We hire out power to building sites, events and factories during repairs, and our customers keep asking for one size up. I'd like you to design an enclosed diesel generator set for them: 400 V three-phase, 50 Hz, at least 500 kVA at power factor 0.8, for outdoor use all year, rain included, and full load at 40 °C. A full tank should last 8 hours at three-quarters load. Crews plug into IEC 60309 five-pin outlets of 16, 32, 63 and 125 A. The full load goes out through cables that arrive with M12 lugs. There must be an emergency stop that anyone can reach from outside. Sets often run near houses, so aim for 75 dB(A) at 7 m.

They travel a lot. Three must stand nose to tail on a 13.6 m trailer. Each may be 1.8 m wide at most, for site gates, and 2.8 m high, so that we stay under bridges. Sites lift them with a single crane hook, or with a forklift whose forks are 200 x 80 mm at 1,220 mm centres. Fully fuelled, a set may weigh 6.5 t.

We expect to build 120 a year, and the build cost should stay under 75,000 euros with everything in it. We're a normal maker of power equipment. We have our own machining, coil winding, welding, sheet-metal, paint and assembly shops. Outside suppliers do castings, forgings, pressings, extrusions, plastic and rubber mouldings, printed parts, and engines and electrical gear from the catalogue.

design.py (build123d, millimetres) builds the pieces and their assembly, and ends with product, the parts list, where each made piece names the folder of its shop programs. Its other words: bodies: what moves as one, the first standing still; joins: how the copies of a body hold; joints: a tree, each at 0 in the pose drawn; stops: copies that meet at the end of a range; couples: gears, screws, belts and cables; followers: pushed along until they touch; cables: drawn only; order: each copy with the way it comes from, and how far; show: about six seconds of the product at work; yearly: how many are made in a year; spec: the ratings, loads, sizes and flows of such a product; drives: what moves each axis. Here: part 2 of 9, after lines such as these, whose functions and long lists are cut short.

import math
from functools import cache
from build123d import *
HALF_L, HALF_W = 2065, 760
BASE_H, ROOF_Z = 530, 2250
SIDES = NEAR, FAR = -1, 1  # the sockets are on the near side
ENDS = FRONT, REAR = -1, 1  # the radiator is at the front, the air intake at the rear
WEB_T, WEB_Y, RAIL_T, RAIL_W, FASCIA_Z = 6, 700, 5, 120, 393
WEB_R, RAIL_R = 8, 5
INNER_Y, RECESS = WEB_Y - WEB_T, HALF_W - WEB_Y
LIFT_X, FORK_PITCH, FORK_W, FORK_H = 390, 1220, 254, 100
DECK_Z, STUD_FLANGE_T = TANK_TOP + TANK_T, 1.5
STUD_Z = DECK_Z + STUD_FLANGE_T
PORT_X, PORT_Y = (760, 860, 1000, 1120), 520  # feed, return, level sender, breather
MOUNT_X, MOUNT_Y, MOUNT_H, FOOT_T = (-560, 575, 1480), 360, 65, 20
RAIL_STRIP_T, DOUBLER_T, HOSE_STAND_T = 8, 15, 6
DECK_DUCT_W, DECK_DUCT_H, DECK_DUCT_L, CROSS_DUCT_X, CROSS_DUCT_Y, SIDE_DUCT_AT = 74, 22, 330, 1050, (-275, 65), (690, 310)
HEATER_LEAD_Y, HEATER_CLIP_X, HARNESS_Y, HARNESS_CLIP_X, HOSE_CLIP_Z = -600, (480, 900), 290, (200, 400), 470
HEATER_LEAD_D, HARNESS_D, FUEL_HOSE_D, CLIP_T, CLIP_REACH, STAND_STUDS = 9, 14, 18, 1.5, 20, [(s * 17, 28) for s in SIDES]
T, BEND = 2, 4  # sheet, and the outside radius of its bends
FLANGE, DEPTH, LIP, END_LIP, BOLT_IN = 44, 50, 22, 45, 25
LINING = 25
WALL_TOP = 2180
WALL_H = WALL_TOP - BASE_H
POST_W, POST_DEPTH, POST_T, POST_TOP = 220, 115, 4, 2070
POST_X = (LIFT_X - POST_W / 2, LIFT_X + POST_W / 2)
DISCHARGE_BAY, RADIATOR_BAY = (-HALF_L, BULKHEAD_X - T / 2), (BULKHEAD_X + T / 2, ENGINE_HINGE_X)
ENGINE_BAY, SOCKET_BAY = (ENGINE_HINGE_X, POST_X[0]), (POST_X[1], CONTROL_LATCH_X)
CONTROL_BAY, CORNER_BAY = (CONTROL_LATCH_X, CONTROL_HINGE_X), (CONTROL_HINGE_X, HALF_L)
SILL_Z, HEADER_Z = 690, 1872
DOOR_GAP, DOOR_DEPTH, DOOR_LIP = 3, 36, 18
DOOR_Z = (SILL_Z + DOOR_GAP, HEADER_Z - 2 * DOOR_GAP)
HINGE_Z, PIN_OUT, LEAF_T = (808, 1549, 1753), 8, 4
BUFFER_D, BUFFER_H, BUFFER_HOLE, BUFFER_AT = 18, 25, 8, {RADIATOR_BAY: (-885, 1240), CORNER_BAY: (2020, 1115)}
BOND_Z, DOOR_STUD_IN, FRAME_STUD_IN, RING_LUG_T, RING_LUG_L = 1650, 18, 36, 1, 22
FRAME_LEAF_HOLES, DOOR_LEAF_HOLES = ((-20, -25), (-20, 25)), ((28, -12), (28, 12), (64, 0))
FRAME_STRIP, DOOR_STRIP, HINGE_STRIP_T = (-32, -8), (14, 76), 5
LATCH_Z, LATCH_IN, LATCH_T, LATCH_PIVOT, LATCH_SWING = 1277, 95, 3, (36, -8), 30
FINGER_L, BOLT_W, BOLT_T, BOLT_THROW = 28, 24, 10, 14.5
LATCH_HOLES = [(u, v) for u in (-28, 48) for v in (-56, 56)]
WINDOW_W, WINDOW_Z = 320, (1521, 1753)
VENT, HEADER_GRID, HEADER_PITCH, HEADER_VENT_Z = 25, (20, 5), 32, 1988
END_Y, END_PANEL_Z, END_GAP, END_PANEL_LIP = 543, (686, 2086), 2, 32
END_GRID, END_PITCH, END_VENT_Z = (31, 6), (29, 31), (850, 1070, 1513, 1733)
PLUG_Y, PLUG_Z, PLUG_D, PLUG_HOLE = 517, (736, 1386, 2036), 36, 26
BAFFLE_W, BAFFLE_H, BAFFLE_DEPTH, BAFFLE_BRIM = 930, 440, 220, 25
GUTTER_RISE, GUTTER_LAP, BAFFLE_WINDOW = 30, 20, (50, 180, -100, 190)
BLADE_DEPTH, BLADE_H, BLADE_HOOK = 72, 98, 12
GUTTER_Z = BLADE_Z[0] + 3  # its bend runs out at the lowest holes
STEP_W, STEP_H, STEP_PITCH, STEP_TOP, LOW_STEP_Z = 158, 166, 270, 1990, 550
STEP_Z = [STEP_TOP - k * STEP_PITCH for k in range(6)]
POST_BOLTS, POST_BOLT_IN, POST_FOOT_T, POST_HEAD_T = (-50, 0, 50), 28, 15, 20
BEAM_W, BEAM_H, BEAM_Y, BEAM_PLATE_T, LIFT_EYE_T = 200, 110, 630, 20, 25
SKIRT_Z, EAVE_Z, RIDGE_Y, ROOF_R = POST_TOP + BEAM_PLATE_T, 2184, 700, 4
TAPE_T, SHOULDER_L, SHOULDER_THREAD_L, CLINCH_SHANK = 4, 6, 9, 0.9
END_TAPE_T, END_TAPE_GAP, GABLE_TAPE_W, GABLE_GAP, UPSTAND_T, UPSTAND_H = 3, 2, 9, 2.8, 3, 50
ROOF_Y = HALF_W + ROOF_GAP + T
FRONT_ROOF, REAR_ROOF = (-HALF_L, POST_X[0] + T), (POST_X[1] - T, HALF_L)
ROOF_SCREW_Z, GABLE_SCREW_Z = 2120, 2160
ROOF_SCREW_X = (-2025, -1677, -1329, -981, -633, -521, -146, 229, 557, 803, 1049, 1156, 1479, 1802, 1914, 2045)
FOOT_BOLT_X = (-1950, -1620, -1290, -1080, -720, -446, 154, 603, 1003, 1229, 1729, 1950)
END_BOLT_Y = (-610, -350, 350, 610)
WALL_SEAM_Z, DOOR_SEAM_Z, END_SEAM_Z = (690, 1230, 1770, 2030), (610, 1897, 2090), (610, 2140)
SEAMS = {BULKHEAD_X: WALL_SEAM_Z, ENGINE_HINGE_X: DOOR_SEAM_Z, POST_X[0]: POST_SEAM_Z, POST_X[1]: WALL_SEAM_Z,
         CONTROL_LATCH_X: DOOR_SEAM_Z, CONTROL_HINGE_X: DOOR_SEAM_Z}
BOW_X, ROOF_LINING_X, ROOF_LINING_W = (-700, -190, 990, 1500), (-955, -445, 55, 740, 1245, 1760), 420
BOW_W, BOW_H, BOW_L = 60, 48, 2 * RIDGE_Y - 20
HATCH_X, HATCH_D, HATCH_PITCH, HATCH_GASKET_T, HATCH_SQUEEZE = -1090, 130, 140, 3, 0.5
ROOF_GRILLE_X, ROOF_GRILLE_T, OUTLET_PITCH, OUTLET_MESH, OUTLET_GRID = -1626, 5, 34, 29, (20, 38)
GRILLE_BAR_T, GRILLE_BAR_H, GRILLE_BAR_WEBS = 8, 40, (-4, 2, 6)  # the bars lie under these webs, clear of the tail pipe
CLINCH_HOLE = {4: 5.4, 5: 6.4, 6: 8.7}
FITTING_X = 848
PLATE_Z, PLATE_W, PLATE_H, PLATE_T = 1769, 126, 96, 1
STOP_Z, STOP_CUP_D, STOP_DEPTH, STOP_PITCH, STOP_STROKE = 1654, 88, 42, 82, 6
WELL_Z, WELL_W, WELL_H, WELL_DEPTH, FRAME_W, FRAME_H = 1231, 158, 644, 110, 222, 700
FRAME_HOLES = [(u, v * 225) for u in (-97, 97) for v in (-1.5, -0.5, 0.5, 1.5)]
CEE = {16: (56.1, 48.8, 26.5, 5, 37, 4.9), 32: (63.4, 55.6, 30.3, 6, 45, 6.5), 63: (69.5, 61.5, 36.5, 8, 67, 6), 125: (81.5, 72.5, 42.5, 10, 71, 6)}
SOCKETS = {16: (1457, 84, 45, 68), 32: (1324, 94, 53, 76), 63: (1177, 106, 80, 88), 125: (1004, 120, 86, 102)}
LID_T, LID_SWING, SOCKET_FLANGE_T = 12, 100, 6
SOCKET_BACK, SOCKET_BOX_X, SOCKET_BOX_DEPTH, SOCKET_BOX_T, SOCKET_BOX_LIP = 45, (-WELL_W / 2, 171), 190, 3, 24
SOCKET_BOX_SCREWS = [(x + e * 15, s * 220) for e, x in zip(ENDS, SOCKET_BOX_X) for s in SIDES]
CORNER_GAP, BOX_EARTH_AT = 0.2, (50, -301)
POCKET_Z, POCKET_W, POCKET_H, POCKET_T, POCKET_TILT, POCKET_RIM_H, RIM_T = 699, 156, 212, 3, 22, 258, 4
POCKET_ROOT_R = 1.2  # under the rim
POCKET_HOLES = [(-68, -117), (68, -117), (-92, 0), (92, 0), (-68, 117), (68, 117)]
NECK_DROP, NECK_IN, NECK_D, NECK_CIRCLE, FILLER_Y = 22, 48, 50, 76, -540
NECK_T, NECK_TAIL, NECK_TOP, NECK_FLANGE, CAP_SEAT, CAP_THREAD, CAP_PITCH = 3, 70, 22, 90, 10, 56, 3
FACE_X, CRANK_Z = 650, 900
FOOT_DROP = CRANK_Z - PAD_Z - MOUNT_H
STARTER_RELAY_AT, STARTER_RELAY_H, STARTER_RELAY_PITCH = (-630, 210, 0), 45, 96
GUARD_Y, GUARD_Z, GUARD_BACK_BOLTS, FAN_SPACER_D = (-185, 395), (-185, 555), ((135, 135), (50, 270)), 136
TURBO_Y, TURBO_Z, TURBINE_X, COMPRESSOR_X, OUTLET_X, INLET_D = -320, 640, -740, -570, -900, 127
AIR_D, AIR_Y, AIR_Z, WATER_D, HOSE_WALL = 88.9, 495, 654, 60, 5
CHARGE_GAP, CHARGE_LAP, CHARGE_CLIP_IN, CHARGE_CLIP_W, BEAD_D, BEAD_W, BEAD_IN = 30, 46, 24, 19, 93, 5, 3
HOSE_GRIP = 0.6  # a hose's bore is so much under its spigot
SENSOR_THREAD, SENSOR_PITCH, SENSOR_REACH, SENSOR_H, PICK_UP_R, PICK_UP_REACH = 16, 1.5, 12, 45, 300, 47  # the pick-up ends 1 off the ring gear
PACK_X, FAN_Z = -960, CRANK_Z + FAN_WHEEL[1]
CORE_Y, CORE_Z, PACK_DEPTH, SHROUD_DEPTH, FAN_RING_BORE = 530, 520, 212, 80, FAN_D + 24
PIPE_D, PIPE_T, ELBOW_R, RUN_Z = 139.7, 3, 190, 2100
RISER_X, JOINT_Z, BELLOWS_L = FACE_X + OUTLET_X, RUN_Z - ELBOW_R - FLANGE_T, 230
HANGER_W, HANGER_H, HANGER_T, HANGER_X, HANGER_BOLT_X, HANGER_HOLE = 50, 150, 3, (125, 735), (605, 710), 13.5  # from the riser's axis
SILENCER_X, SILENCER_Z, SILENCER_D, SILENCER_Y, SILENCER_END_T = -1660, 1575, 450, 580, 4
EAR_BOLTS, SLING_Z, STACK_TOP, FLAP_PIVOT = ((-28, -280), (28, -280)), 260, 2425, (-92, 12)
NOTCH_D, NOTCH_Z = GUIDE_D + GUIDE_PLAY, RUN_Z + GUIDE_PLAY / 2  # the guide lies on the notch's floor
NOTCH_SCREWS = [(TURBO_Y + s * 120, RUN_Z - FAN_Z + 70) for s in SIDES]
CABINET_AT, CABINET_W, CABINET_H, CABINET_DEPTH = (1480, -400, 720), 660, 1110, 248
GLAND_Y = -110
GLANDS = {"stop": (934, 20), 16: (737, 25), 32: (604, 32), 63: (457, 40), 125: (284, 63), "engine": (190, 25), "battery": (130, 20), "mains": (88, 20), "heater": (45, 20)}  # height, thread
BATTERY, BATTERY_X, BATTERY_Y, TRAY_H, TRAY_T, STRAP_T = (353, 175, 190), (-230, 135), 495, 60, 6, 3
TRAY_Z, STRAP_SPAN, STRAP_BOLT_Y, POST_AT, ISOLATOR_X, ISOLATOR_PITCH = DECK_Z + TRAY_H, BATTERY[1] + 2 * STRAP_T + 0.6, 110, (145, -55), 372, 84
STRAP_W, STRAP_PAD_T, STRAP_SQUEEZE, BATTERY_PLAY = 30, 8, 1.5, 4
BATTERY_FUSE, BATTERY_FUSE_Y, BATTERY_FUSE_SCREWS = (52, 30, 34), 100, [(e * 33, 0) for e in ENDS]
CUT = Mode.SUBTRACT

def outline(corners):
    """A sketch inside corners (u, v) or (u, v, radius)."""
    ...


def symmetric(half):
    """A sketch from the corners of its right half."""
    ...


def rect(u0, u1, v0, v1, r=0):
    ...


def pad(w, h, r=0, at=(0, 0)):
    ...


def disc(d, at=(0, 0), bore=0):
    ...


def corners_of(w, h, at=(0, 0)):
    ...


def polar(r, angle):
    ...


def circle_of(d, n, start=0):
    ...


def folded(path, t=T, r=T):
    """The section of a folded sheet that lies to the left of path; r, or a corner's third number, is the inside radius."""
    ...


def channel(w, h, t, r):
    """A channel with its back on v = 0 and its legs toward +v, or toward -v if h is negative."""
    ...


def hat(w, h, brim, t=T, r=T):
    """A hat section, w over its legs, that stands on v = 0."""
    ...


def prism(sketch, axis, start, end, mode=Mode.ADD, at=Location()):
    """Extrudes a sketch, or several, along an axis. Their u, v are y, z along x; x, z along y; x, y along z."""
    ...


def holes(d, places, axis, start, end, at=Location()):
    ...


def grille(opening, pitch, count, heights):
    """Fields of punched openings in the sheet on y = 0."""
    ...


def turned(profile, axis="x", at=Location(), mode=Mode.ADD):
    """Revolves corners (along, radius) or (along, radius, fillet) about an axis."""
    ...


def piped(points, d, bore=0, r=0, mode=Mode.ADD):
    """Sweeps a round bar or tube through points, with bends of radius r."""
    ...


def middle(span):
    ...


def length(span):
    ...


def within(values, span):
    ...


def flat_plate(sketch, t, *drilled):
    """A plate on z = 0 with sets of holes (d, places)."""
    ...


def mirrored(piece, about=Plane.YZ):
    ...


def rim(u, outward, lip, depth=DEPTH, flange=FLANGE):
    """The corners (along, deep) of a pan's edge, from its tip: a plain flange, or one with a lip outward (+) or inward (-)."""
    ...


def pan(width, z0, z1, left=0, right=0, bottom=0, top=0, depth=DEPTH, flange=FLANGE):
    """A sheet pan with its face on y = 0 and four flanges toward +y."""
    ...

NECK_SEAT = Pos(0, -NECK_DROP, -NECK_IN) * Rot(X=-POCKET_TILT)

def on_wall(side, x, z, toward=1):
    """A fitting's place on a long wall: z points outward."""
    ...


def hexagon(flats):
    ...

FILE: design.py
def make_silencer_leg():  # welded to the floor and the top rail
    with BuildPart() as leg:
        prism(channel(130, HALF_W - RAIL_W - SILENCER_Y - SILENCER_END_T, POST_T, POST_T), "z", 0, SILENCER_Z - DECK_Z - 240)
        holes(13.5, [(u, SILENCER_Z - DECK_Z + v) for u, v in EAR_BOLTS], "y", 0, POST_T)
    return leg.part


def make_battery_tray():
    with BuildPart() as tray:
        prism(channel(280, -TRAY_H, TRAY_T, TRAY_T), "x", -420, 420)
        holes(6, [(x, s * STRAP_BOLT_Y) for x in BATTERY_X for s in SIDES], "z", -TRAY_T, 0)
        holes(5, [(ISOLATOR_X, s * ISOLATOR_PITCH / 2) for s in SIDES], "z", -TRAY_T, 0)
        holes(5, BATTERY_FUSE_SCREWS, "z", -TRAY_T, 0, Pos(ISOLATOR_X, BATTERY_FUSE_Y))
    return tray.part


def make_battery_stop():  # welded at its ends only, clear of the batteries
    return flat_plate(pad(length(BATTERY_X) - BATTERY[0] - BATTERY_PLAY, 160), 25)


def make_deck_duct():
    with BuildPart() as duct:
        prism(hat(DECK_DUCT_W, DECK_DUCT_H, 14), "y", -DECK_DUCT_L / 2, DECK_DUCT_L / 2)
    return duct.part


def make_hose_stand():  # it steadies the fuel hoses over their standpipes
    high = HOSE_CLIP_Z - STUD_Z
    with BuildPart() as stand:
        prism(folded([(0, high + 15), (0, 0), (45, 0)], HOSE_STAND_T, HOSE_STAND_T), "x", -30, 30)
        holes(7, STAND_STUDS, "z", 0, HOSE_STAND_T)
        prism(pad(length(PORT_X) + 20, 30, 5, (0, high)), "y", 0, HOSE_STAND_T)
        holes(6, [(s * (length(PORT_X) / 2 - CLIP_REACH), high) for s in SIDES], "y", 0, HOSE_STAND_T)
    return stand.part


def make_line_clip(d):
    """A rubber-lined P-clip about its screw; the line runs along y"""
    eye = (CLIP_REACH, d / 2 + CLIP_T)
    with BuildPart() as clip:
        prism(outline([(-8, -7, 6), (CLIP_REACH, -7), (CLIP_REACH, 7), (-8, 7, 6)]), "z", 0, CLIP_T)
        prism(disc(d + 2 * CLIP_T - 0.2, eye), "y", -7, 7)
        holes(d - 0.2, [eye], "y", -7, 7)
        holes(6.6, [(0, 0)], "z", 0, CLIP_T)
    return clip.part


def make_weld_stud():
    with BuildPart() as stud:
        prism(disc(13), "z", -STUD_FLANGE_T, 0)
        prism(disc(6), "z", 0, 12)
    return stud.part


def make_rail_doubler():  # it leads the post's pull into the skid's web
    return flat_plate(rect(-POST_W / 2, POST_W / 2, RAIL_T + RAIL_R, RECESS), DOUBLER_T, (17.5, [(u, POST_BOLT_IN) for u in POST_BOLTS]))


# ---------------------------------------------------------------- lifting frame
@cache
def make_ladder_post():
    tops = [z - BASE_H for z in STEP_Z]
    with BuildPart() as post:
        prism(channel(POST_W, POST_DEPTH, POST_T, POST_T), "z", 0, POST_TOP - BASE_H)
        prism([symmetric([(STEP_W / 2, max(z - STEP_H, LOW_STEP_Z - BASE_H), 4), (STEP_W / 2, z, 18)]) for z in tops], "y", 0, POST_T, CUT)
        for e, x in zip(ENDS, POST_X):
            holes(9, [(BOLT_IN, z - BASE_H) for z in SEAMS[x]], "x", e * (POST_W / 2 - POST_T), e * POST_W / 2)
    return post.part


def make_far_ladder_post():
    return mirrored(make_ladder_post())


def make_post_back():
    with BuildPart() as back:
        prism(rect(POST_T - POST_W / 2, POST_W / 2 - POST_T, 0, POST_TOP - BASE_H), "y", 0, POST_T)
    return back.part


def post_section():
    return symmetric([(POST_W / 2 - POST_T, POST_T, POST_T), (POST_W / 2 - POST_T, POST_DEPTH - POST_T)])


def post_plate(t, hole):
    return flat_plate(post_section(), t, (hole, [(u, POST_BOLT_IN) for u in POST_BOLTS]))


def make_ladder_tread():
    return flat_plate(post_section(), POST_T, (12, [(s * STEP_W / 2, POST_DEPTH - 25) for s in SIDES]))  # drain holes


def make_post_foot():
    return post_plate(POST_FOOT_T, 17.5)


def make_post_head():
    return post_plate(POST_HEAD_T, 16)


def make_door_stop():
    half = (HEADER_Z - SILL_Z) / 2
    with BuildPart() as stop:
        prism(folded([(-LIP, 0), (0, 0), (0, LIP)]), "z", -half, half)
    return stop.part


def make_beam_plate():
    return flat_plate(pad(POST_W, 2 * HALF_W, 8), BEAM_PLATE_T, (17.5, [(u, s * (HALF_W - POST_BOLT_IN)) for u in POST_BOLTS for s in SIDES]), (10, [(0, 0)]),
                      (12, [(RISER_X + x - LIFT_X, TURBO_Y) for x in HANGER_BOLT_X]))  # tapped for the exhaust's hanger


def make_upstand():  # welded tight along the beam plate's edge, behind the gable: rain leaves the trough by its ends
    half = HALF_W - FLANGE - 1
    with BuildPart() as upstand:
        prism(rect(-half, half, -BEAM_PLATE_T / 2, UPSTAND_H, BEND), "x", -UPSTAND_T / 2, UPSTAND_T / 2)
    return upstand.part


def make_lifting_beam():
    with BuildPart() as beam:
        prism(Pos(0, BEAM_H) * channel(BEAM_W, -BEAM_H, WEB_T, WEB_R), "y", -BEAM_Y, BEAM_Y)
    return beam.part


def make_beam_cap():
    with BuildPart() as cap:
        prism(symmetric([(BEAM_W / 2, 0), (BEAM_W / 2, BEAM_H, WEB_R + WEB_T)]), "y", -WEB_T / 2, WEB_T / 2)
    return cap.part


def make_beam_diaphragm():  # under the eye, it leads the pull into the beam's legs
    half = BEAM_W / 2 - WEB_T
    with BuildPart() as diaphragm:
        prism(symmetric([(half, 2 * WEB_T), (half, BEAM_H - WEB_T, WEB_R)]), "y", -LIFT_EYE_T / 2, LIFT_EYE_T / 2)
    return diaphragm.part


def make_lifting_eye():
    with BuildPart() as eye:
        prism(symmetric([(85, 0), (85, 20), (60, 150, 55)]), "y", -LIFT_EYE_T / 2, LIFT_EYE_T / 2)
        holes(60, [(0, 80)], "y", -LIFT_EYE_T / 2, LIFT_EYE_T / 2)
    return eye.part


# ---------------------------------------------------------------- canopy walls
def wall_holes(bay, z0, z1, origin):
    """Holes for the foot bolts, seam bolts and roof screws of the panel that fills a bay from z0 to z1."""
    if z0 == BASE_H:
        holes(10, [(x - origin, BOLT_IN) for x in within(FOOT_BOLT_X, bay)], "z", 0, T)
    if z1 == WALL_TOP:
        holes(CLINCH_HOLE[6], [(x - origin, ROOF_SCREW_Z - z0) for x in within(ROOF_SCREW_X, bay)], "y", 0, T)
    for x in within(SEAMS, (bay[0] - T, bay[1] + T)):
        holes(10, [(BOLT_IN, z - z0) for z in within(SEAMS[x], (z0, z1))], "x", x - origin - BEND, x - origin + BEND)
        if x in POST_X and z1 == WALL_TOP:
            holes(CLINCH_HOLE[6], [(BOLT_IN, GABLE_SCREW_Z - z0)], "x", x - origin - BEND, x - origin + BEND)


def hinge_holes(leaf, x, toward, z0):
    holes(7, [(x + toward * u, z + v - z0) for z in HINGE_Z for u, v in leaf], "y", 0, T)


def door_post_holes(bay, toward, origin):
    """Holes for the hinges, buffer and earth stud of the door that hangs on this panel."""
    edge, (x, z) = bay[toward > 0] - origin, BUFFER_AT[bay]
    hinge_holes(FRAME_LEAF_HOLES, edge, toward, BASE_H)
    holes(BUFFER_HOLE, [(x - origin, z - BASE_H)], "y", 0, T)
    holes(6, [(FRAME_STUD_IN, BOND_Z - BASE_H)], "x", edge - T, edge + T)


def roof_section(inset):
    """The corners of the right half of the roof's outline, so far inside it."""
    slip = inset * math.tan(math.radians(22.5))
    return [(ROOF_Y - inset, EAVE_Z - slip), (RIDGE_Y - slip, ROOF_Z - inset)]


def corner_sheet(bay, lip):
    """A corner of the canopy: its side runs toward -x, its end toward +y."""
    wrap, side, top = HALF_W - END_Y, length(bay), ROOF_Z - T - BASE_H
    (eave_y, eave_z), (ridge_y, ridge_z) = [(HALF_W - y, z - BASE_H) for y, z in roof_section(T)]
    with BuildPart() as corner:
        prism(folded([*rim(-side, -1, lip), (0, 0), (0, wrap), (T - DEPTH, wrap), (T - DEPTH, wrap + END_LIP)]), "z", 0, top)
        prism(outline([(-side - LIP, 0), (0, 0), (0, BEND + T), (-DEPTH, BEND + T), (-DEPTH, DEPTH), (-side - LIP, DEPTH)]), "z", WALL_H, top, CUT)
        prism(outline([(eave_y + 1, eave_z), (ridge_y + 1, ridge_z), (eave_y, ridge_z)]), "x", -BEND, 0, CUT)
        prism(rect(-side - LIP, 0, 0, wrap + END_LIP), "z", 0, BEND, CUT)
        prism(folded([(0, 2 * BEND), (0, 0), (FLANGE, 0)]), "x", -side + BEND, -BEND)
        prism(folded([(-FLANGE, 0), (0, 0), (0, 2 * BEND)]), "y", FLANGE + 1, wrap - BEND)
        holes(10, [(-BOLT_IN, HALF_W - END_BOLT_Y[-1])], "z", 0, T)
        holes(10, [(-BOLT_IN, z - BASE_H) for z in END_SEAM_Z], "y", wrap - T, wrap)
        holes(CLINCH_HOLE[6], [(HALF_W - PLUG_Y, z - BASE_H) for z in PLUG_Z], "x", -DEPTH, T - DEPTH)
    return corner.part


@cache
def make_rear_corner():
    with BuildPart() as corner:
        add(corner_sheet(CORNER_BAY, LIP))
        wall_holes(CORNER_BAY, BASE_H, WALL_TOP, HALF_L)
        door_post_holes(CORNER_BAY, -1, HALF_L)
    return corner.part


def make_far_rear_corner():
    return mirrored(make_rear_corner())


@cache
def make_front_corner():
    with BuildPart() as corner:
        add(mirrored(corner_sheet(DISCHARGE_BAY, 0)))
        wall_holes(DISCHARGE_BAY, BASE_H, WALL_TOP, -HALF_L)
    return corner.part


def make_far_front_corner():
    return mirrored(make_front_corner())


@cache
def make_radiator_panel():
    with BuildPart() as panel:
        add(pan(length(RADIATOR_BAY), 0, WALL_H, right=LIP))
        wall_holes(RADIATOR_BAY, BASE_H, WALL_TOP, middle(RADIATOR_BAY))
        door_post_holes(RADIATOR_BAY, 1, middle(RADIATOR_BAY))
    return panel.part


def make_far_radiator_panel():
    return mirrored(make_radiator_panel())


@cache
def middle_panel():
    with BuildPart() as panel:
        add(pan(length(SOCKET_BAY), 0, WALL_H, right=LIP))
        wall_holes(SOCKET_BAY, BASE_H, WALL_TOP, middle(SOCKET_BAY))
    return panel.part


def plate_holes():
    return corners_of(PLATE_W - 14, PLATE_H - 14)


def make_socket_panel():
    plate, stop, well, pocket = [Pos(FITTING_X - middle(SOCKET_BAY), 0, z - BASE_H) for z in (PLATE_Z, STOP_Z, WELL_Z, POCKET_Z)]
    with BuildPart() as panel:
        add(middle_panel())
        holes(3.1, plate_holes(), "y", 0, T, plate)
        holes(STOP_CUP_D + 1, [(0, 0)], "y", 0, T, stop)
        holes(CLINCH_HOLE[5], corners_of(STOP_PITCH, STOP_PITCH), "y", 0, T, stop)
        prism(pad(WELL_W + 6, WELL_H + 6, 2), "y", 0, T, CUT, well)
        holes(CLINCH_HOLE[5], FRAME_HOLES, "y", 0, T, well)
        prism(pad(POCKET_W + 3, POCKET_H + 3, 13), "y", 0, T, CUT, pocket)
        holes(CLINCH_HOLE[5], POCKET_HOLES, "y", 0, T, pocket)
    return panel.part


def make_far_middle_panel():
    return mirrored(middle_panel())


def sill(bay):
    with BuildPart() as panel:
        add(pan(length(bay), 0, SILL_Z - BASE_H, top=LIP))
        wall_holes(bay, BASE_H, SILL_Z, middle(bay))
    return panel.part


def make_engine_sill():
    return sill(ENGINE_BAY)


def make_far_engine_sill():
    return mirrored(make_engine_sill())


def make_control_sill():
    return sill(CONTROL_BAY)


def header(bay):
    with BuildPart() as panel:
        add(pan(length(bay), 0, WALL_TOP - HEADER_Z, bottom=LIP))
        wall_holes(bay, HEADER_Z, WALL_TOP, middle(bay))
        grille((VENT, VENT), (HEADER_PITCH, HEADER_PITCH), HEADER_GRID, [HEADER_VENT_Z - HEADER_Z])
    return panel.part


@cache
def make_engine_header():
    return header(ENGINE_BAY)


def make_far_engine_header():
    return mirrored(make_engine_header())


def make_control_header():
    return header(CONTROL_BAY)


def louvre(bay):
    with BuildPart() as blade:
        prism(folded([(BEND, 0), (FLANGE - T, 40), (FLANGE - T, 56)]), "x", T - length(bay) / 2, length(bay) / 2 - T)
    return blade.part


def make_engine_louvre():
    return louvre(ENGINE_BAY)


def make_control_louvre():
    return louvre(CONTROL_BAY)


def make_end_sill():
    with BuildPart() as panel:
        add(pan(2 * END_Y, 0, END_PANEL_Z[0] - BASE_H))
        holes(10, [(y, BOLT_IN) for y in within(END_BOLT_Y, (-END_Y, END_Y))], "z", 0, T)
        holes(10, [(BOLT_IN, END_SEAM_Z[0] - BASE_H)], "x", -END_Y, END_Y)
    return panel.part


def make_end_header():
    with BuildPart() as panel:
        add(pan(2 * END_Y, 0, ROOF_Z - T - END_TAPE_GAP - END_PANEL_Z[1]))
        holes(10, [(BOLT_IN, END_SEAM_Z[1] - END_PANEL_Z[1])], "x", -END_Y, END_Y)
    return panel.part


@cache
def make_front_panel():
    fixings = [(s * PLUG_Y, z - END_PANEL_Z[0]) for s in SIDES for z in PLUG_Z]
    with BuildPart() as panel:
        add(pan(2 * (END_Y - END_GAP), END_GAP, length(END_PANEL_Z) - 2 * END_GAP, left=-END_PANEL_LIP, right=-END_PANEL_LIP, depth=DEPTH - T))
        holes(PLUG_HOLE, fixings, "y", 0, T)
        holes(7.5, fixings, "y", T, DEPTH)
    return panel.part


def make_intake_panel():
    with BuildPart() as panel:
        add(make_front_panel())
        grille((VENT - 2, VENT), END_PITCH, END_GRID, [z - END_PANEL_Z[0] for z in END_VENT_Z])
    return panel.part


def make_panel_plug():
    with BuildPart() as plug:
        r = PLUG_HOLE / 2
        turned([(3, 0), (3, PLUG_D / 2, 2.5), (0, PLUG_D / 2), (0, r), (-T, r), (-T - 0.5, r + 0.5), (-9, r - 0.6), (-9, r - 1.4), (0, r - 1.4), (0, 0)], "z")
    return plug.part


def make_intake_baffle():  # behind the upper grilles, open above and at its sides
    with BuildPart() as baffle:
        prism(hat(BAFFLE_W, BAFFLE_DEPTH, BAFFLE_BRIM), "z", -BAFFLE_H / 2, BAFFLE_H / 2)
        prism(rect(*BAFFLE_WINDOW, 10), "x", -BAFFLE_W / 2, BAFFLE_W / 2, CUT)
    return baffle.part


def make_baffle_gutter():  # welded tight in the baffle's foot, it falls outward to the lowest row of holes
    half, back = BAFFLE_W / 2 - T, BAFFLE_DEPTH - 2 * T
    with BuildPart() as gutter:
        prism(folded([(back, GUTTER_RISE + GUTTER_LAP), (back, GUTTER_RISE), (0, 0), (0, -GUTTER_LAP)]), "x", -half, half)
        prism([rect(s * (half - T), s * half, back - BEND, back + T) for s in SIDES], "z", 0, GUTTER_RISE + GUTTER_LAP, CUT)
    return gutter.part


def make_intake_louvre():  # the blades overlap behind the lower grilles; the hook stops the film of rain, which runs back out through the holes
    with BuildPart() as blade:
        prism(folded([(BLADE_DEPTH - BLADE_HOOK, BLADE_H), (BLADE_DEPTH, BLADE_H), (BLADE_DEPTH, BLADE_DEPTH), (0, 0)]), "x", T - BAFFLE_W / 2, BAFFLE_W / 2 - T)
    return blade.part


def make_louvre_cheek():
    with BuildPart() as cheek:
        prism(folded([(0, BLADE_DEPTH + BEND), (0, 0), (BAFFLE_BRIM, 0)]), "z", -BAFFLE_H / 2, BAFFLE_H / 2)
    return cheek.part


def make_bulkhead():
    tongue, top = HALF_W - RAIL_W - T, ROOF_Z - T - FAN_Z
    half = [(tongue, DECK_Z), (tongue, BASE_H), (HALF_W - T, BASE_H), (HALF_W - T, WALL_TOP), (RIDGE_Y, ROOF_Z - 10)]
    with BuildPart() as bulkhead:
        prism(symmetric([(y, z - FAN_Z) for y, z in half]), "x", -T / 2, T / 2)
        prism(folded([(T / 2, top - 20), (T / 2, top), (-30, top)]), "y", 10 - RIDGE_Y, RIDGE_Y - 10)
        prism(pad(2 * CORE_Y, 2 * CORE_Z, 10), "x", -T, T, CUT)
        prism(pad(NOTCH_D, 2 * NOTCH_D, NOTCH_D / 2, (TURBO_Y, NOTCH_Z - FAN_Z + NOTCH_D / 2)), "x", -30, T, CUT)
        holes(CLINCH_HOLE[5], NOTCH_SCREWS, "x", -T, T)
        holes(10, [(s * (HALF_W - BOLT_IN), z - FAN_Z) for s in SIDES for z in WALL_SEAM_Z], "x", -T, T)
    return bulkhead.part


def make_notch_plate():  # it shuts the bulkhead over the exhaust pipe
    pipe = (TURBO_Y, NOTCH_Z - FAN_Z)
    with BuildPart() as plate:
        prism(Pos(*pipe) * rect(-135, 135, 0, ROOF_Z - NOTCH_Z - BEND, BEND), "x", T / 2, 1.5 * T)
        holes(NOTCH_D, [pipe], "x", 0, 2 * T)
        holes(6, NOTCH_SCREWS, "x", 0, 2 * T)
    return plate.part


# ---------------------------------------------------------------- roof
def roof_sheet(span):
    half = [(y, z - ROOF_Z) for y, z in [(ROOF_Y, SKIRT_Z), *roof_section(0)]]
    with BuildPart() as roof:
        prism(folded(half + [(-y, z) for y, z in reversed(half)], T, ROOF_R), "x", -length(span) / 2, length(span) / 2)
        holes(9.5, [(x - middle(span), ROOF_SCREW_Z - ROOF_Z) for x in within(ROOF_SCREW_X, span)], "y", -ROOF_Y, ROOF_Y)
    return roof.part


def make_rear_roof():
    return roof_sheet(REAR_ROOF)


def make_front_roof():
    hatch = (HATCH_X - middle(FRONT_ROOF), 0)
    with BuildPart() as roof:
        add(roof_sheet(FRONT_ROOF))
        holes(HATCH_D, [hatch], "z", -T, 0)  # over the radiator cap
        holes(CLINCH_HOLE[5], corners_of(HATCH_PITCH, HATCH_PITCH, hatch), "z", -T, 0)
        prism(pad(*[OUTLET_PITCH * n for n in OUTLET_GRID], 5, (ROOF_GRILLE_X - middle(FRONT_ROOF), 0)), "z", -T, 0, CUT)  # air outlet
    return roof.part


def make_roof_grille():  # welded under the air outlet; on its bars it bears a fitter
    stack = (SILENCER_X - ROOF_GRILLE_X, -TURBO_Y)
    grid = [tuple(at.position)[:2] for at in GridLocations(OUTLET_PITCH, OUTLET_PITCH, *OUTLET_GRID)]
    with BuildPart() as plate:
        prism(pad(OUTLET_PITCH * OUTLET_GRID[0] + 40, BOW_L, 10), "z", -ROOF_GRILLE_T, 0)
        holes(PIPE_D + 30, [stack], "z", -ROOF_GRILLE_T, 0)
        prism([pad(OUTLET_MESH, OUTLET_MESH, 0, at) for at in grid if math.dist(at, stack) > 115], "z", -ROOF_GRILLE_T, 0, CUT)
    return plate.part


def make_grille_bar():
    return flat_plate(pad(GRILLE_BAR_T, BOW_L), GRILLE_BAR_H)


def make_roof_gable():
    with BuildPart() as gable:
        prism(symmetric([(ROOF_Y - T, SKIRT_Z + GABLE_GAP - ROOF_Z), *[(y, z - ROOF_Z, ROOF_R) for y, z in roof_section(T)]]), "x", -T / 2, T / 2)
        holes(7.5, [(s * (HALF_W - BOLT_IN), GABLE_SCREW_Z - ROOF_Z) for s in SIDES], "x", -T, T)
    return gable.part


def make_roof_bow():
    with BuildPart() as bow:
        prism(channel(BOW_W, -BOW_H, T, T), "y", -BOW_L / 2, BOW_L / 2)
    return bow.part


def hatch_outline():
    return pad(HATCH_PITCH + 30, HATCH_PITCH + 30, 12)


def make_roof_hatch():
    return flat_plate(hatch_outline(), T, (5.5, corners_of(HATCH_PITCH, HATCH_PITCH)))


def make_hatch_gasket():  # drawn free
    return flat_plate(hatch_outline(), HATCH_GASKET_T, (6, corners_of(HATCH_PITCH, HATCH_PITCH)), (HATCH_D, [(0, 0)]))


def roof_tape(span):
    """Closed-cell EPDM sponge, drawn free."""
    with BuildPart() as tape:
        prism(pad(length(span), 2 * (ROOF_SCREW_Z - SKIRT_Z) - 10), "y", -TAPE_T / 2, TAPE_T / 2)
        holes(10, [(x - middle(span), 0) for x in within(ROOF_SCREW_X, span)], "y", -TAPE_T, TAPE_T)
    return tape.part


def make_front_roof_tape():
    return roof_tape((-HALF_L, POST_X[0]))


def make_rear_roof_tape():
    return roof_tape((POST_X[1], HALF_L))


def make_gable_tape():  # sponge, drawn free
    return flat_plate(pad(GABLE_TAPE_W, 2 * HALF_W), TAPE_T)


def make_end_tape():  # sponge between end header and roof, drawn free
    return flat_plate(rect(-END_Y, END_Y, BEND, BOLT_IN), END_TAPE_T)


# ---------------------------------------------------------------- linings
def lining(w, z0, z1, *openings):
    with BuildPart() as foam:
        prism(rect(-w / 2, w / 2, z0, z1), "y", T, T + LINING)
        for opening in openings:
            prism(opening, "y", T, T + LINING, CUT)
    return foam.part


def make_wall_lining():
    x, z = BUFFER_AT[RADIATOR_BAY]
    return lining(length(SOCKET_BAY) - 60, 30, WALL_H - 80, pad(2 * abs(x - middle(RADIATOR_BAY)) + 30, 30, 10, (0, z - BASE_H)))


def make_discharge_lining():
    return lining(length(DISCHARGE_BAY) - 60, 30, WALL_H - 80)


def make_front_lining():
    return lining(2 * (END_Y - DEPTH), 20, length(END_PANEL_Z) - 20)


def make_baffle_lining():
    return lining(BAFFLE_W - 20, GUTTER_Z + GUTTER_RISE + GUTTER_LAP + BEND, BAFFLE_H / 2)


def door_lining(bay, *openings):
    """Its notches clear the latch toward +x and the hinges toward -x, either way up."""
    half, edge = length(DOOR_Z) / 2 - 20, length(bay) / 2
    hinges = pad(2 * DOOR_STRIP[1] + 8, length(DOOR_Z), 0, (-edge, 0))
    return lining(length(bay) - 46, -half, half, pad(350, 140, 0, (edge, 0)), hinges, *openings)


def make_engine_door_lining():
    return door_lining(ENGINE_BAY)


def make_alternator_door_lining():
    return door_lining(CONTROL_BAY)


def make_control_door_lining():
    return mirrored(door_lining(CONTROL_BAY, pad(WINDOW_W + 44, length(WINDOW_Z) + 44, 0, (0, middle(WINDOW_Z) - middle(DOOR_Z)))))


def make_roof_lining():
    return flat_plate(pad(ROOF_LINING_W, 2 * RIDGE_Y - 40), LINING)


def make_hatch_lining():
    with BuildPart() as foam:
        add(make_roof_lining())
        prism(pad(HATCH_PITCH + 40, HATCH_PITCH + 40, 0, (HATCH_X - ROOF_LINING_X[0], 0)), "z", 0, LINING, CUT)
    return foam.part


# ---------------------------------------------------------------- doors
def latch_dish(grow, swing_room=0):
    half = [(48 + grow, 48 + grow, 6), (-32 - grow / 2 - swing_room, 48 + grow, 6), (-62 - grow - swing_room, 10, 6)]
    return outline(half + [(u, -v, r) for u, v, r in reversed(half)])

@cache
def door(bay):
    """A door about its middle, hinged toward -x."""
    edge, half = length(bay) / 2, length(DOOR_Z) / 2
    latch = Pos(edge - LATCH_IN, 0, LATCH_Z - middle(DOOR_Z))
    with BuildPart() as leaf:
        add(pan(2 * (edge - DOOR_GAP), -half, half, -DOOR_LIP, -DOOR_LIP, depth=DOOR_DEPTH, flange=DOOR_DEPTH - BEND))
        hinge_holes(DOOR_LEAF_HOLES, -edge, 1, middle(DOOR_Z))
        holes(6, [(DOOR_STUD_IN, BOND_Z - middle(DOOR_Z))], "x", -edge, DOOR_GAP + T - edge)
        prism(latch_dish(0.5, 3), "y", 0, T, CUT, latch)
        holes(CLINCH_HOLE[4], LATCH_HOLES, "y", 0, T, latch)
    return leaf.part


def make_engine_door():
    return door(ENGINE_BAY)


def make_far_engine_door():
    return mirrored(door(ENGINE_BAY))


def make_alternator_door():
    return door(CONTROL_BAY)


def make_control_door():
    with BuildPart() as leaf:
        add(mirrored(door(CONTROL_BAY)))
        prism(pad(WINDOW_W, length(WINDOW_Z), 16, (0, middle(WINDOW_Z) - middle(DOOR_Z))), "y", 0, T, CUT)
    return leaf.part


def door_rail(bay):
    """Spot-welded behind the top and bottom flanges, it closes the land for the seal."""
    half = length(bay) / 2 - DOOR_GAP - DOOR_LIP - 0.5
    with BuildPart() as rail:
        prism(folded([(DOOR_DEPTH, -DOOR_LIP), (DOOR_DEPTH, -T), (DOOR_DEPTH - LIP, -T)]), "x", -half, half)
    return rail.part


def make_engine_door_rail():
    return door_rail(ENGINE_BAY)


def make_control_door_rail():
    return door_rail(CONTROL_BAY)


def hinge_strip(span, leaf):
    """Spot-welded behind the sheet, it holds the threads for the three hinges."""
    heights, half = [z - middle(DOOR_Z) for z in HINGE_Z], HINGE_STRIP_T / 2
    with BuildPart() as strip:
        prism(rect(*span, heights[0] - 40, heights[-1] + 40, BEND), "z", -half, half)
        holes(6, [(u, z + v) for z in heights for u, v in leaf], "z", -half, half)
    return strip.part


def make_door_strip():
    return hinge_strip(DOOR_STRIP, DOOR_LEAF_HOLES)


def make_frame_strip():
    return hinge_strip(FRAME_STRIP, FRAME_LEAF_HOLES)


def make_window():
    return flat_plate(pad(WINDOW_W + 40, length(WINDOW_Z) + 40, 10), 4)


def door_seal(bay):
    """An EPDM bulb, drawn free: the shut door squeezes it by 2."""
    w, h = length(bay), HEADER_Z - SILL_Z
    with BuildPart() as seal:
        prism(pad(w - 14, h - 14, 8), "y", DOOR_DEPTH - 2, DEPTH - T)
        prism(pad(w - 42, h - 42, 2), "y", 0, DEPTH, CUT)
        fillet(seal.faces().sort_by(Axis.Y)[0].outer_wire().edges(), 5)
    return seal.part


def make_engine_door_seal():
    return door_seal(ENGINE_BAY)


def make_control_door_seal():
    return door_seal(CONTROL_BAY)


def make_door_buffer():
    """The door lies on it when it is wide open."""
    r, stem = BUFFER_D / 2, BUFFER_HOLE / 2
    with BuildPart() as buffer:
        turned([(BUFFER_H, 0), (BUFFER_H, r - 2, 3), (0, r), (0, stem), (-T, stem), (-T, stem + 0.7), (-7, stem - 1), (-7, 0)], "z")
    return buffer.part


def make_ring_lug():  # its barrel points to +x
    with BuildPart() as lug:
        prism(outline([(-6, -6, 6), (6, -6, 6), (13, -2.5), (13, 2.5), (6, 6, 6), (-6, 6, 6)]), "z", 0, RING_LUG_T)
        prism(disc(6, (0, 3.2), 4), "x", 11, RING_LUG_L)
        holes(6.4, [(0, 0)], "z", 0, RING_LUG_T)
    return lug.part


def make_hinge_frame_leaf():
    with BuildPart() as leaf:
        prism(rect(-32, -8, -38, 38, 4), "z", 0, LEAF_T)
        for s in SIDES:
            prism(rect(-12, 0, 0, PIN_OUT - 1), "y", s * 19, s * 38)
            prism(disc(14, (0, PIN_OUT)), "y", s * 19, s * 38)
        prism(disc(6, (0, PIN_OUT)), "y", -19, 19)
        holes(6.6, FRAME_LEAF_HOLES, "z", 0, LEAF_T)
    return leaf.part


def make_hinge_door_leaf():
    with BuildPart() as leaf:
        prism(outline([(9, -25, 3), (48, -25, 60), (80, -8, 8), (80, 8, 8), (48, 25, 60), (9, 25, 3)]), "z", 0, LEAF_T)
        prism(rect(0, 14, 2, PIN_OUT - 1), "y", -18.9, 18.9)
        prism(disc(14, (0, PIN_OUT)), "y", -18.9, 18.9)
        holes(6.1, [(0, PIN_OUT)], "y", -19, 19)
        holes(6.6, DOOR_LEAF_HOLES, "z", 0, LEAF_T)
    return leaf.part


def make_latch_body():
    swing, lug, half = math.radians(LATCH_SWING), LATCH_PIVOT[0] - 4, BOLT_W / 2 + 0.1
    slot_end = LATCH_PIVOT[0] - 4 / math.cos(swing) - (22 + LATCH_PIVOT[1]) * math.tan(swing)
    with BuildPart() as body:
        prism(outline([(60, 64, 12), (-38, 64, 14), (-75, 12, 14), (-75, -12, 14), (-38, -64, 14), (60, -64, 12)]), "z", 0, LATCH_T)
        chamfer(body.faces().sort_by(Axis.Z)[-1].edges(), 1.5)
        prism(latch_dish(0), "z", -22, 0)
        prism(latch_dish(-2), "z", -20, LATCH_T, CUT)
        prism(rect(-20, 48, -16, 16, 2), "z", -DEPTH - BOLT_T - 3, -22)  # the bolt's guide
        prism(rect(slot_end, LATCH_PIVOT[0] + 4, -8.2, 8.2), "z", -44, -20, CUT)
        prism(rect(lug - 10 - BOLT_THROW, lug, -half, half), "z", -DEPTH, -22, CUT)
        prism(rect(-18, 48, -half, half), "z", -DEPTH - BOLT_T - 0.1, 0.1 - DEPTH, CUT)
        holes(6.1, [LATCH_PIVOT], "y", -48, 48)
        holes(4.5, LATCH_HOLES, "z", 0, LATCH_T)
    return body.part


def make_latch_paddle():
    """The paddle, its lock and the finger that draws the bolt."""
    u, w = LATCH_PIVOT
    with BuildPart() as paddle:
        prism(rect(-28, u + 4, -42, 42, 5), "z", -2, LATCH_T)
        prism(rect(u - 4, u + 4, -12, 0), "y", -37, 37)
        prism(disc(8, LATCH_PIVOT), "y", -45.9, 45.9)
        prism(disc(6, LATCH_PIVOT), "y", -48, 48)
        prism(rect(u - 4, u + 4, w - FINGER_L - 4, w + 4, 4), "y", -8, 8)
        prism(disc(24, (4, 0)), "z", -14, LATCH_T + 2)
        prism(pad(2, 10, 0, (4, 0)), "z", 0, LATCH_T + 2, CUT)
    return paddle.part


def make_latch_bolt():  # it reaches 10 behind the frame's lip, and slams shut on its ramp
    lug, tip, back = LATCH_PIVOT[0] - 4, LATCH_IN - LIP + 10, -DEPTH - BOLT_T
    with BuildPart() as bolt:
        prism(outline([(0, -DEPTH), (tip, -DEPTH), (tip, -DEPTH - 1), (tip - 12, back), (0, back)]), "y", -BOLT_W / 2, BOLT_W / 2)
        prism(rect(lug - 10, lug, -DEPTH, -26), "y", -BOLT_W / 2, BOLT_W / 2)
    return bolt.part


# ---------------------------------------------------------------- fittings of the socket panel
def make_nameplate():
    return flat_plate(pad(PLATE_W, PLATE_H, 4), PLATE_T, (3.1, plate_holes()))


def make_stop_shroud():
    r = STOP_CUP_D / 2
    with BuildPart() as shroud:
        prism(outline([(*polar(73 if k % 2 else 58, 45 * k), 14 if k % 2 else 200) for k in range(8)]), "z", 0, RIM_T)
        turned([(0, 0), (0, r), (-STOP_DEPTH - 3, r - 5, 6), (-STOP_DEPTH - 3, 0)], "z")
        turned([(RIM_T, 0), (RIM_T, r - 2), (-STOP_DEPTH, r - 8, 4), (-STOP_DEPTH, 0)], "z", mode=CUT)
        holes(22.5, [(0, 0)], "z", -STOP_DEPTH - 3, 0)  # 22 mm hole
        holes(5.5, corners_of(STOP_PITCH, STOP_PITCH), "z", 0, RIM_T)
    return shroud.part


def make_stop_switch():
    with BuildPart() as switch:
        turned([(14, 0), (14, 13), (0, 15), (0, 11), (-16, 11), (-16, 10), (-55, 10), (-55, 0)], "z")  # 22 mm device
        turned([(14, 0), (14, 6.05), (4, 6.05), (4, 8.05), (-STOP_STROKE, 8.05), (-STOP_STROKE, 0)], "z", mode=CUT)
    return switch.part


def make_stop_button():
    with BuildPart() as button:
        turned([(0, 0), (0, 8), (4, 8), (4, 6), (14 + STOP_STROKE, 6), (14 + STOP_STROKE, 20, 1), (31, 20, 5), (34, 0)], "z")
    return button.part


def make_switch_nut():
    return flat_plate(hexagon(28), 6, (22, [(0, 0)]))


def make_socket_frame():
    with BuildPart() as frame:
        prism(pad(FRAME_W, FRAME_H, 8), "z", 0, T)
        prism(pad(WELL_W - 2 * T, WELL_H - 2 * T, 2), "z", 0, T, CUT)
        holes(6, FRAME_HOLES, "z", 0, T)
    return frame.part


def socket_holes(screw, axis, t):
    for amps, (z, _, _, pitch) in SOCKETS.items():
        holes(round(CEE[amps][0]) + 4, [(0, z - WELL_Z)], axis, 0, t)
        holes(screw, corners_of(pitch, pitch, (0, z - WELL_Z)), axis, 0, t)
    holes(9, [BOX_EARTH_AT], axis, 0, t)  # for the earth stud; the coat is masked round it


def make_socket_well():  # its corners are lapped, and welded tight with their reliefs
    half, wall_end = WELL_W / 2, WELL_H / 2 - T - CORNER_GAP
    with BuildPart() as well:
        add(Rot(X=90) * pan(WELL_W, -WELL_H / 2, WELL_H / 2, flange=WELL_DEPTH))
        prism([rect(s * (half - T), s * half, -wall_end, wall_end) for s in SIDES], "z", BEND, WELL_DEPTH)
        prism([rect(-half, half, s * (WELL_H / 2 - T), s * WELL_H / 2) for s in SIDES], "z", BEND, WELL_DEPTH)
        socket_holes(6, "z", T)
    return well.part


def make_socket_box():  # it encloses the sockets' terminals; their screws hold it to the back of the well
    (left, right), half, deep, t, lip = SOCKET_BOX_X, WELL_H / 2, SOCKET_BOX_DEPTH, SOCKET_BOX_T, SOCKET_BOX_LIP
    wall_end = half - t - CORNER_GAP
    with BuildPart() as box:
        prism(folded([(left - lip, deep - t), (left, deep - t), (left, 0), (right, 0), (right, deep - t), (right + lip, deep - t)], t, t), "z", -wall_end, wall_end)
        prism([rect(left, right, s * (half - 2 * t), s * half) for s in SIDES], "y", 0, 2 * t, CUT)
        prism(folded([(deep, half), (0, half), (0, -half), (deep, -half)], t, t), "x", left + 2 * t, right - 2 * t)
        prism([rect(left, right, s * (half - t), s * half) for s in SIDES], "y", 2 * t, deep)  # the corners are lapped, and welded tight with their reliefs
        socket_holes(5, "y", t)
        holes(5, SOCKET_BOX_SCREWS, "y", deep - t, deep)
        for amps, (z, *_) in SOCKETS.items():
            holes(GLANDS[amps][1] + 0.3, [(CABINET_AT[1] + GLAND_Y + HALF_W - WELL_DEPTH, z - WELL_Z)], "x", right - t, right)
    return box.part


def make_socket_box_cover():
    with BuildPart() as cover:
        prism(rect(SOCKET_BOX_X[0] - SOCKET_BOX_LIP, SOCKET_BOX_X[1] + SOCKET_BOX_LIP, -WELL_H / 2, WELL_H / 2, BEND), "y", 0, T)
        holes(6, SOCKET_BOX_SCREWS, "y", 0, T)
    return cover.part


def lid_pivot(amps):
    _, lid, collar, _ = SOCKETS[amps]
    return lid / 2 + 5, collar + LID_T / 2


def make_socket(amps):
    """An IEC 60309 panel socket with five poles: earth and keyway at the bottom."""
    outside, inside, circle, pin, deep, key = CEE[amps]
    _, lid, collar, pitch = SOCKETS[amps]
    v, w = lid_pivot(amps)
    earth, *poles = circle_of(circle, 5, -90)
    with BuildPart() as socket:
        prism(pad(pitch + 14, pitch + 14, 7), "z", 0, SOCKET_FLANGE_T)
        turned([(-SOCKET_BACK, 0), (-SOCKET_BACK, outside / 2 + 1, 8), (0, outside / 2 + 1), (0, lid / 2 - 6), (collar, lid / 2 - 6), (collar, 0)], "z")
        prism(outline([(lid / 2 - 9, collar - 20), (v + 12, collar - 8), (v + 12, w + 5, 3), (v - 4, w + 5, 3), (v - 4, collar), (lid / 2 - 9, collar)]), "x", -14, 14)
        prism(rect(0, v + 5.1, collar, w + 6), "x", -8.1, 8.1, CUT)
        prism(Pos(v, w) * Rot(Z=-LID_SWING) * rect(-20, 0, -5, 5), "x", -8.1, 8.1, CUT)
        holes(4.1, [(v, w)], "x", -14, 14)
        prism(disc(outside + 1.2, bore=inside - 2.5), "z", collar - deep - 1, collar, CUT)
        prism(rect(-3.5, 3.5, -outside / 2 - key - 0.5, -outside / 2 + 1), "z", collar - deep - 1, collar, CUT)
        holes(pin + 0.1, poles, "z", collar - deep - 1, collar)
        holes(pin + 2.1, [earth], "z", collar - deep - 1, collar)
        holes(5.5, corners_of(pitch, pitch), "z", 0, SOCKET_FLANGE_T)
    return socket.part


def make_socket_lid(amps):
    _, lid, collar, _ = SOCKETS[amps]
    (v, w), r, top = lid_pivot(amps), lid / 2, collar + LID_T
    with BuildPart() as cap:
        turned([(collar, 0), (collar, r), (top, r, 3), (top, r - 11), (top - 3, r - 12), (top - 3, r - 14), (top + 1, r - 17), (top + 1, 0)], "z")
        prism(pad(0.32 * lid, 0.2 * lid, 2), "z", top, top + 2)
        prism(outline([(r - 6, w - 5), (v + 5, w - 5, 5), (v + 5, w + 5, 5), (r - 6, w + 5)]), "x", -8, 8)
        prism(disc(4, (v, w)), "x", -14, 14)
    return cap.part


def neck_holes():
    return circle_of(NECK_CIRCLE, 3, -90)


def pocket_cup(wall=0):
    """The pocket's outside, drafted, down to its slanted floor; or its inside, within this wall."""
    mouth = RIM_T * bool(wall)
    with BuildPart() as cup:
        extrude(Pos(Z=mouth) * pad(POCKET_W - 2 * wall, POCKET_H - 2 * wall, 12 - wall), -120, taper=1.5)
        prism(pad(400, 400), "z", -150, wall - POCKET_T, CUT, NECK_SEAT)
        fillet(cup.faces().sort_by(Axis.Z)[0].edges(), POCKET_T + 1.5 - wall)
    return cup.part


def pocket_outside():
    with BuildPart() as pocket:
        add(pocket_cup())
        extrude(symmetric([(90, -POCKET_RIM_H / 2, 18), (103, 0, 300), (90, POCKET_RIM_H / 2, 18)]), RIM_T, taper=1)
        fillet(pocket.faces().filter_by(Plane.XY).sort_by(Axis.Z)[0].inner_wires()[0].edges(), POCKET_ROOT_R)
    return pocket.part


def pocket_moulding():
    with BuildPart() as pocket:
        add(pocket_outside())
        add(pocket_cup(POCKET_T), mode=CUT)
        turned([(15, 0), (15, NECK_D / 2 + 1), (-18, NECK_D / 2 + 0.4), (-18, 0)], "z", Pos(NECK_SEAT.position), CUT)
        holes(5.5, POCKET_HOLES, "z", 0, RIM_T)
    return pocket.part


def make_filler_pocket():
    with BuildPart() as pocket:
        add(pocket_moulding())
        holes(5.5, neck_holes(), "z", -POCKET_T, 0, NECK_SEAT)
    return pocket.part


def make_filler_neck():
    r, flange, crest = NECK_D / 2, NECK_FLANGE / 2, CAP_THREAD / 2
    with BuildPart() as neck:
        turned([(-NECK_TAIL, r - NECK_T), (-NECK_TAIL, r - 1), (NECK_T - NECK_TAIL, r), (0, r), (0, flange), (NECK_T, flange), (NECK_T, crest - 2), (CAP_SEAT, crest - 2),
                (CAP_SEAT, crest), (NECK_TOP - 2, crest), (NECK_TOP, crest - 2), (NECK_TOP, r - NECK_T)], "z")
        holes(5.5, neck_holes(), "z", 0, NECK_T)
    return neck.part


def make_fuel_cap():
    with BuildPart() as cap:
        turned([(NECK_TOP, 0), (NECK_TOP, CAP_THREAD / 2), (CAP_SEAT, CAP_THREAD / 2), (CAP_SEAT, 36), (29, 36, 4), (31, 12), (34, 11), (34, 0)], "z")
        holes(10, circle_of(78, 10), "z", 10, 34)
        prism(pad(2, 10), "z", 28, 34, CUT)
    return cap.part


def filler_run():
    """The filler hose from the tank's spigot to the neck."""
    seat = on_wall(NEAR, FITTING_X, POCKET_Z) * NECK_SEAT
    knee = seat * Pos(0, 0, (seat.position.Y - FILLER_Y) / math.cos(math.radians(POCKET_TILT)))
    return [Vector(FITTING_X, FILLER_Y, DECK_Z + 20), knee.position, (seat * Pos(0, 0, -25)).position]


def hose(run, bore, r):
    """A moulded hose, from its first end."""
    with BuildPart() as tube:
        piped([p - run[0] for p in run], bore + 2 * HOSE_WALL, bore - HOSE_GRIP, r)
    return tube.part


def make_filler_hose():
    return hose(filler_run(), NECK_D, 100)


@cache
def make_hose_clip(bore, width=12):
    r, half = bore / 2 + HOSE_WALL, width / 2
    with BuildPart() as clip:
        prism(disc(2 * r + 1.6), "z", -half, half)
        prism(rect(r, r + 10, -width, width, 2), "z", -half, half)
        holes(2 * r, [(0, 0)], "z", -half, half)
    return clip.part


# ---------------------------------------------------------------- engine, bought
def engine_foot(x):
    """A foot plate across the engine, on two mounts."""
    prism(pad(100, 2 * MOUNT_Y + 90, 20, (x - FACE_X, 0)), "z", -FOOT_DROP, FOOT_T - FOOT_DROP)
    holes(17.5, [(x - FACE_X, s * MOUNT_Y) for s in SIDES], "z", -FOOT_DROP, FOOT_T - FOOT_DROP)


def guard_back_holes(*sides):
    return [(s * y, z) for s in sides for y, z in GUARD_BACK_BOLTS]


def sensor_port(at, depth=SENSOR_REACH + 4):
    holes(SENSOR_THREAD, [(0, 0)], "z", -depth, 0, at)


def hose_bead(at, axis, end):
    """The bead that keeps a clamped charge hose on its spigot."""
    prism(disc(BEAD_D, at, AIR_D - 2), axis, end - BEAD_IN - BEAD_W, end - BEAD_IN)


def starter_relay_holes():
    return [(STARTER_RELAY_AT[0], STARTER_RELAY_AT[2] + s * STARTER_RELAY_PITCH / 2) for s in SIDES]
